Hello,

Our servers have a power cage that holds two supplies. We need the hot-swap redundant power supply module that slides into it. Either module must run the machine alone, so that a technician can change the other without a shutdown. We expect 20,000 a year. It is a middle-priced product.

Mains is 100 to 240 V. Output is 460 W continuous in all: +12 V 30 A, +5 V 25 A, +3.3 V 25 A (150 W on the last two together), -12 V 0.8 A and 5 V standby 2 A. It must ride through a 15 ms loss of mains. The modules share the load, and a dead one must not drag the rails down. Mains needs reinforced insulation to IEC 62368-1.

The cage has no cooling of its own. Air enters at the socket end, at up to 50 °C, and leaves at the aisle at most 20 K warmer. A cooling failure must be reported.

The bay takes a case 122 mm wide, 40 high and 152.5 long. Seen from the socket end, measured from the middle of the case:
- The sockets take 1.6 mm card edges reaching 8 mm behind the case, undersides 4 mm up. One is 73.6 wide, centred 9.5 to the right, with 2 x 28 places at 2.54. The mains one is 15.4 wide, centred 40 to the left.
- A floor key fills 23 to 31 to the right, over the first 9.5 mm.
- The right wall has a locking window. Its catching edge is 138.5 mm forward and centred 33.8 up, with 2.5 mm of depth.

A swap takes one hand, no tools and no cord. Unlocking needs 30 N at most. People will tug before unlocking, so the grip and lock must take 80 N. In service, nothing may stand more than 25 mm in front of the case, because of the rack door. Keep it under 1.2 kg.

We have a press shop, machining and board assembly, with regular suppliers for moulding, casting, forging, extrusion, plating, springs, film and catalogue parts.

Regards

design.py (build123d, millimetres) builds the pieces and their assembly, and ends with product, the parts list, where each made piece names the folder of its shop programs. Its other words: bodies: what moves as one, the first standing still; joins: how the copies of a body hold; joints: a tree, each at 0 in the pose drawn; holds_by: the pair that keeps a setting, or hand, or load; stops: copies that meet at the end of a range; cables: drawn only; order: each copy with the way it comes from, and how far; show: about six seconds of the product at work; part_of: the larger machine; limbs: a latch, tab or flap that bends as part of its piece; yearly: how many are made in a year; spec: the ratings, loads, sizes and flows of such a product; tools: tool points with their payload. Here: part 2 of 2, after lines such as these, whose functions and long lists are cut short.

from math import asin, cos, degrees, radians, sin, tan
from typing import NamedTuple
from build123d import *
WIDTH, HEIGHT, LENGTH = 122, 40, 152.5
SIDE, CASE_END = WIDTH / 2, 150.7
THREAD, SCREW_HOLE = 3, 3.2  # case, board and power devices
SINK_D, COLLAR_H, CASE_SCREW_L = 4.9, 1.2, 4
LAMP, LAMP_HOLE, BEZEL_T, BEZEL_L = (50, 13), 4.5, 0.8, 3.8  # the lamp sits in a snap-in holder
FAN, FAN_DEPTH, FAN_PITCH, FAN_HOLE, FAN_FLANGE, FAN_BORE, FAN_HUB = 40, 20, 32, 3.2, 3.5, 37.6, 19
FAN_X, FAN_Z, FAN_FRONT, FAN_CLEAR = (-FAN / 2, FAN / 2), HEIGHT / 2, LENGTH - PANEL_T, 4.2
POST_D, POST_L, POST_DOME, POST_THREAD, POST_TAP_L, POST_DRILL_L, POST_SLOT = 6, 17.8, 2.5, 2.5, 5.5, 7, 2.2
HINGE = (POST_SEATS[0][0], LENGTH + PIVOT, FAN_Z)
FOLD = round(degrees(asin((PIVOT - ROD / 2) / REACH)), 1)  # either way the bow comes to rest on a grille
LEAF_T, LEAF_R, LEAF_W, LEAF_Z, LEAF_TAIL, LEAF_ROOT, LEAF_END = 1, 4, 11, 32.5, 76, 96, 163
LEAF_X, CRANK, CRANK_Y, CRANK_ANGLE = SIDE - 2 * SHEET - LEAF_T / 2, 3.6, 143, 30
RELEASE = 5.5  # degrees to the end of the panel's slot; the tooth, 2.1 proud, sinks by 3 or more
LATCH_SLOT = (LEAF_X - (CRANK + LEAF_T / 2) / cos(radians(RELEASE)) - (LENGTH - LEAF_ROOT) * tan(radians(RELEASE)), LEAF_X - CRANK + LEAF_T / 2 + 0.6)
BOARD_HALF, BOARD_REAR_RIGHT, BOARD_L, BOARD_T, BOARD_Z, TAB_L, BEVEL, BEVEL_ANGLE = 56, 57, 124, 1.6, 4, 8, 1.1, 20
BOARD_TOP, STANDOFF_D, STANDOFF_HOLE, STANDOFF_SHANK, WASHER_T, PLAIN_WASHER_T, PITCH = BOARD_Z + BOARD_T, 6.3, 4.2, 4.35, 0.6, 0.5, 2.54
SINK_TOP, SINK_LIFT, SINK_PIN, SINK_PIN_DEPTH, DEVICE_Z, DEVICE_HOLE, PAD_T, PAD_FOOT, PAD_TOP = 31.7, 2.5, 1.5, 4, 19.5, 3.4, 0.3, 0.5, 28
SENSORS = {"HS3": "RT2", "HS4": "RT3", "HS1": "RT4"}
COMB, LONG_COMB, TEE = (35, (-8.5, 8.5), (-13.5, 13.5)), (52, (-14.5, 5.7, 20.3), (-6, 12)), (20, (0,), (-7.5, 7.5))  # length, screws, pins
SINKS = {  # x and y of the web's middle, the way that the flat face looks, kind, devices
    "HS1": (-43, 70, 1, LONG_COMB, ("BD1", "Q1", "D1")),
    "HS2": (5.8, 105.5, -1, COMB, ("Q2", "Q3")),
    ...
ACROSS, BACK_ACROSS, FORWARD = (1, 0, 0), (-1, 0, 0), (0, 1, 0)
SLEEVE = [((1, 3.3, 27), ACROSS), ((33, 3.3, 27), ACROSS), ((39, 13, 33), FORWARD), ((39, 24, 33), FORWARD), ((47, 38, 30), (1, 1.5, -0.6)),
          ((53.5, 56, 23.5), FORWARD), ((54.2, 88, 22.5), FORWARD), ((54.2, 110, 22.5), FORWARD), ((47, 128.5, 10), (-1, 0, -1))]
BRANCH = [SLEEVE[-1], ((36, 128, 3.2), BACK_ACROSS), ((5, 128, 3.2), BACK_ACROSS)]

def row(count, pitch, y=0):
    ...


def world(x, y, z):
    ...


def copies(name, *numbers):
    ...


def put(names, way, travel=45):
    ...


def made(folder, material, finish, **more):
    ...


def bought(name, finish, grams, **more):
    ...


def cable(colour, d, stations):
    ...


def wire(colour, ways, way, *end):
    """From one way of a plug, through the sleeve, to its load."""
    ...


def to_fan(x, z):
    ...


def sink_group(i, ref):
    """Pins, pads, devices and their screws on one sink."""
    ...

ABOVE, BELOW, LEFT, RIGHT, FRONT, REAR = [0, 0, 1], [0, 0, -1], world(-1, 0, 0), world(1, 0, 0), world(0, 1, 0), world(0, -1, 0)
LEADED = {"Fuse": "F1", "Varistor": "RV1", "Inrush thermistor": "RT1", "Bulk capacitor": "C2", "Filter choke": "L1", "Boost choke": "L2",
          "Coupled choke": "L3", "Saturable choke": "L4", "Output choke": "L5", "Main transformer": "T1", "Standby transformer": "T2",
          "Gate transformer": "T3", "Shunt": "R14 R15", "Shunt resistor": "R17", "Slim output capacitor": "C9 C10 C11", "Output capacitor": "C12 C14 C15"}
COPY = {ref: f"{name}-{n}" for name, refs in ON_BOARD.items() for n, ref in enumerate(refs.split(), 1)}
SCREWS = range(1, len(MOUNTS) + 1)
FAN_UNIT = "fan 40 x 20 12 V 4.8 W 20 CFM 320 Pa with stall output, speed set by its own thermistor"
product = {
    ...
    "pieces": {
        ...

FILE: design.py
        "Latch leaf": made("latch_leaf", "stainless spring steel 301", "stainless steel"),
        "Latch tooth": made("latch_tooth", "zinc", "nickel", set=True),
        "Latch knob": made("latch_knob", "PC-ABS V0", "black plastic"),
        "Handle": made("handle", "mild steel S235", "chrome"),

        "Handle post": made("handle_post", "cold-heading steel C10C", "chrome",
                            threads=[{"male": False, "d": POST_THREAD, "pitch": 0.45, "from": [0, 0, 0], "to": [0, 0, POST_TAP_L]}]),
        "Heat sink": made("heat_sink", "aluminium 6063-T6", "aluminium"),
        "Long heat sink": made("long_heat_sink", "aluminium 6063-T6", "aluminium"),
        "Tee heat sink": made("tee_heat_sink", "aluminium 6063-T6", "aluminium"),
        "Main board": made("main_board", "FR4", "#0b6b3a plastic"),
        "Primary card": made("primary_card", "FR4", "#0b6b3a plastic"),
        "Secondary card": made("secondary_card", "FR4", "#0b6b3a plastic"),
        "Case screw": bought("countersunk screw M3x4 with a small head, thread lock", "zinc steel", 0.2, material="steel",
                             threads=[{"male": True, "d": THREAD, "pitch": 0.5, "from": [0, 0, -1], "to": [0, 0, -CASE_SCREW_L]}]),
        "Fan screw": {"bought": "TAPPING 3.9x9.5"},
        "Post screw with thread lock": {"bought": "ISO7045 M2.5x25"},
        "Board screw": {"bought": "ISO7045 M3x6"},
        "Device screw": {"bought": "ISO7045 M3x10"},
        "Through screw": {"bought": "ISO7045 M3x16"},
        "Bumper": {"bought": "FOOT 6x2.4"},
        "Nut": {"bought": "ISO4032 M3"},
        "Standoff": bought("self-clinching spacer M3, 6.3 across, 2.8 high", "zinc steel", 0.6, material="steel",
                           threads=[{"male": False, "d": THREAD, "pitch": 0.5, "from": [0, 0, BOARD_Z], "to": [0, 0, 0.1]}]),
        "Rivet": {"bought": "RIVET 2x2.2"},
        "Toothed washer": bought("toothed lock washer M3, DIN 6798", "zinc steel", 0.1, material="steel"),
        "Spring washer": bought("conical spring washer M3, DIN 6796", "zinc steel", 0.1, material="steel"),
        "Plain washer": bought("small washer M3, ISO 7092", "zinc steel", 0.1, material="steel"),
        "Thick washer": bought("spacer washer 3.2 x 6 x 1.5", "zinc steel", 0.2, material="steel"),
        "Spring pin": bought("coiled spring pin 1.5 x 5.5", "stainless steel", 0.05, material="steel"),
        "Sink pin": bought("solder pin 1.5 with collar, knurled to 1.7, tinned", "tin", 0.1, material="brass"),
        **{name: bought(f"thermal insulating pad {kind[0]} x {PAD_TOP - PAD_FOOT} x {PAD_T}, 4 kV", "grey rubber", round(kind[0] / 50, 1), material="silicone")
           for name, kind in (("Long insulating pad", LONG_COMB), ("Insulating pad", COMB), ("Short insulating pad", TEE))},
        "Fan frame": bought(FAN_UNIT, "black plastic", 25, material="PBT-GF30 V0"),
        "Fan rotor": bought(FAN_UNIT, "black plastic", 10, material="PBT-GF30 V0"),
        "Status lamp": {"bought": "LED 3", "finish": "green"},
        "Lamp holder": bought("snap-in clip holder for a 3 mm LED", "black plastic", 0.1, material="PA6 V0", flexible=True),
        "MOSFET": bought("MOSFET 600 V 70 milliohm TO-247, loss 7 W", "black plastic", 6),
        "Boost diode": bought("SiC diode 650 V 10 A TO-220F, loss 3 W", "black plastic", 2),
        "OR-ing MOSFET": bought("logic-level MOSFET 40 V 1.8 milliohm TO-220F, loss 2 W", "black plastic", 2),
        "Regulator": bought("PNP pass transistor 60 V 7 A, gain 100, TO-220F, loss 2 W", "black plastic", 2),
        "Sink thermistor": bought("PTC limit sensor 100 ohm, 125 C, insulated", "black plastic", 0.1),
        "Schottky pair": bought("Schottky pair 100 V 60 A TO-247, loss 10 W", "black plastic", 6),
        "Low-drop Schottky pair": bought("Schottky pair 45 V 60 A TO-247, loss 8 W", "black plastic", 6),
        "Bridge rectifier": bought("bridge rectifier 600 V 15 A GBU, loss 11 W", "black plastic", 4),
        "Fuse": bought("ceramic fuse 5 x 20 T10A 250 V, leaded, upright in a sleeve", "black plastic", 2),
        "Varistor": bought("varistor 14 mm 300 V", "#1f5fa8 plastic", 2),
        "Inrush thermistor": bought("NTC thermistor 13 mm 10 ohm", "black plastic", 3),
        "Shunt": bought("open-air manganin shunt 1.5 milliohm 3 W", "tin", 1, material="copper"),
        "Shunt resistor": bought("axial shunt resistor 1.5 milliohm 3 W", "#8d9a94 plastic", 1.5),
        "Bulk capacitor": bought("electrolytic capacitor 330 uF 420 V, 30 x 30", "#20262c plastic", 32),
        "Slim output capacitor": bought("sleeved low-ESR electrolytic capacitor 1500 uF 16 V 105 C, 8 x 25", "#14484a plastic", 2),
        "Output capacitor": bought("sleeved low-ESR electrolytic capacitor 3300 uF 6.3 V 105 C, 10 x 25", "#14484a plastic", 3),
        "Filter choke": bought("nanocrystalline common-mode choke 2 x 3 mH 8 A", "copper", 20),
        "Boost choke": bought("toroidal choke 250 uH 7 A, taped", "copper", 50),
        "Coupled choke": bought("coupled toroidal choke 14:6:17 turns, 30 A", "copper", 60),
        "Saturable choke": bought("saturable choke for a magnetic amplifier, 25 A", "copper", 7),
        "Output choke": bought("toroidal choke 6 uH 25 A", "copper", 18),
        "Main transformer": bought("forward transformer wound to order on a 32 mm core, 64:7:3 turns, 100 kHz, reinforced", "#d8b820 plastic", 95),
        "Standby transformer": bought("flyback transformer EE19, 5 V and 15 V, reinforced", "#d8b820 plastic", 10),
        "Gate transformer": bought("gate drive transformer 1:1", "#d8b820 plastic", 2),
        "Primary header": bought("right-angle pin header 1 x 14, 2.0", "black plastic", 0.6),
        "Secondary header": bought("right-angle pin header 1 x 21, 2.0", "black plastic", 1),
        "Fan plug": bought("wire-to-board header with plug, 3 ways, 2.0", "white plastic", 0.6),
        "Lamp plug": bought("wire-to-board header with plug, 2 ways, 2.0", "white plastic", 0.5),
    },
    "bodies": {"case": ["Base-1"], "handle": ["Handle-1"], "left rotor": ["Fan rotor-1"], "right rotor": ["Fan rotor-2"]},

    "joins": [
        *[[copy, "Base-1", "press"] for copy in copies("Standoff", *SCREWS)],  # self-clinching; the shank's serrations are drawn plain
        *[[f"Spring pin-{n}", f"Handle post-{n}", "press"] for n in (1, 2)],
        ["Latch tooth-1", "Latch leaf-1", "stake"],
        ["Latch knob-1", "Latch leaf-1", "snap"],
        # the knurl is 0.2 over the hole, drawn plain
        *[[pin, COPY[ref], "press"] for i, ref in enumerate(SINKS) for pin in copies("Sink pin", 2 * i + 1, 2 * i + 2)],
        *[[copy, "Main board-1", "solder"] for copy in copies("Sink pin", *range(1, 13)) + [COPY[ref] for ref in COPY if ref not in SINKS]],
        ["Primary header-1", "Primary card-1", "solder"],
        *[[copy, "Secondary card-1", "solder"] for copy in ("Secondary header-1", "Fan plug-1", "Lamp plug-1")],
        *[[COPY[ref], "Main board-1", "glue"] for ref in ("C2", "L1", "L2", "L3", "L5", "T1")],  # a bead of silicone steadies the heavy ones
        *[[COPY[sensor], COPY[sink], "glue"] for sink, sensor in SENSORS.items()],
        *[[copy, "Main board-1", "glue"] for copy in copies("Bumper", 1, 2, 3)],
        ["Top liner-1", "Cover-1", "glue"],
        ["Lamp holder-1", "Front panel-1", "snap"],
        ["Status lamp-1", "Lamp holder-1", "clamp"],
    ],
    "joints": [
        {"name": "handle", "type": "hinge", "on": "case", "moves": "handle", "at": world(*HINGE), "axis": BELOW, "range": [-FOLD, 180 + FOLD], "holds_by": "hand"},
        *[{"name": f"{side} fan", "type": "hinge", "on": "case", "moves": f"{side} rotor", "at": world(x, FAN_FRONT - FAN_DEPTH / 2, FAN_Z), "axis": FRONT}
          for side, x in zip(("left", "right"), FAN_X)],
    ],
    "limbs": [{"name": "latch", "of": "Latch leaf-1", "box": [[LATCH_SLOT[0], LEAF_ROOT, -LEAF_W], [SIDE, LEAF_END + 1, LEAF_W]],
               "at": world(LEAF_X, LEAF_ROOT, LEAF_Z), "axis": ABOVE, "range": [0, RELEASE], "with": ["Latch knob-1", "Latch tooth-1"]}],
    "stops": [{"joint": "latch", "at": RELEASE, "between": ["latch", "Front panel-1"]},
              *[{"joint": "handle", "at": end, "between": ["Handle-1", "Front panel-1"]} for end in (-FOLD, 180 + FOLD)]],
    "cables": [cable("black", 4, SLEEVE), cable("black", 3, BRANCH),
               *[wire(colour, 3, way, *to_fan(x, 9 + way)) for way, colour in enumerate(("orange", "red", "#3aa565")) for x in FAN_X],
               *[wire(colour, 2, way, ((LAMP[0] + row(2, PITCH)[way][0], LENGTH + BEZEL_T - BEZEL_L - 5, LAMP[1]), FORWARD))
                 for way, colour in enumerate(("black", "#3aa565"))]],
    "order": [
        *[sink_group(i, ref) for i, ref in enumerate(SINKS)],
        {"group": "primary card", "steps": [{"put": ["Primary card-1"]}, put(["Primary header-1"], RIGHT, 10)]},
        {"group": "secondary card", "steps": [{"put": ["Secondary card-1"]}, put(["Secondary header-1", "Fan plug-1", "Lamp plug-1"], RIGHT, 10)]},
        {"group": "board", "steps": [{"put": ["Main board-1"]}, put([COPY[ref] for refs in LEADED.values() for ref in refs.split()], ABOVE),
                                     *[put([f"@{group}"], ABOVE) for group in (*SINKS, "primary card", "secondary card")],
                                     put(copies("Bumper", 1, 2, 3), BELOW, 10)]},
        {"group": "handle", "steps": [{"put": ["Handle-1"]}, put(copies("Handle post", 1, 2), REAR, 15),
                                      put(["Spring pin-1"], BELOW, 10), put(["Spring pin-2"], ABOVE, 10)]},
        {"group": "front", "steps": [{"put": ["Front panel-1"]}, put(["Fan frame-1", "Fan rotor-1"], REAR), put(["Fan frame-2", "Fan rotor-2"], REAR),
                                     put(copies("Fan screw", *range(1, 7)), FRONT, 15), put(["@handle"], FRONT),
                                     put(copies("Post screw with thread lock", 1, 2), REAR), put(["Lamp holder-1"], FRONT, 10), put(["Status lamp-1"], REAR, 20)]},
        {"group": "latch", "steps": [{"put": ["Latch leaf-1"]}, put(["Latch tooth-1"], RIGHT, 10)]},
        {"group": "cover", "steps": [{"put": ["Cover-1"]}, put(["Top liner-1"], FRONT, 140)]},
        {"put": ["Base-1"]},
        put(copies("Standoff", *SCREWS), ABOVE, 10),
        put(["@latch"], LEFT, 15),
        put(copies("Rivet", 1, 2), RIGHT, 10),
        put(["Liner-1"], ABOVE),
        put(["@board"], ABOVE),
        put(copies("Plain washer", *SCREWS), ABOVE),
        put(copies("Toothed washer", *SCREWS), ABOVE),
        put(copies("Board screw", *SCREWS), ABOVE),
        put(["@front"], FRONT),
        put(copies("Case screw", 1, 2), RIGHT, 10),
        put(["Case screw-5"], LEFT, 10),
        put(["Latch knob-1"], FRONT, 15),
        put(["@cover"], ABOVE),
        put(copies("Case screw", 3, 4), RIGHT, 10),
        put(copies("Case screw", 6, 7, 8), LEFT, 10),
    ],
    "show": [{"move": {"handle": 90}, "seconds": 1}, {"move": {"latch": RELEASE}, "seconds": 0.6}, {"move": {"latch": 0}, "seconds": 0.4},
             {"move": {"handle": 0}, "seconds": 1}, {"light": True, "seconds": 0.5},
             {"move": {"left fan": 2160, "right fan": 2160}, "seconds": 2.5, "steady": True}],
    "spec": {
        "size": [None, None, HEIGHT], "watts": 460, "ambient": 50, "celsius": [0, 50],
        "volts": 230,  # it takes 100 to 240 V
        "mates": [["Fan frame-1", "fan 40"], ["Front panel-1", "fan 40 seat"]],
        "swap": {"pull": FRONT, "grip": "Handle-1", "release": "latch", "tools": False},
        "air": {"in": REAR, "watts": 130, "rise": 20},
        "loads": [{"on": "Handle-1", "newtons": 80, "way": way} for way in (FRONT, REAR)],
    },
}
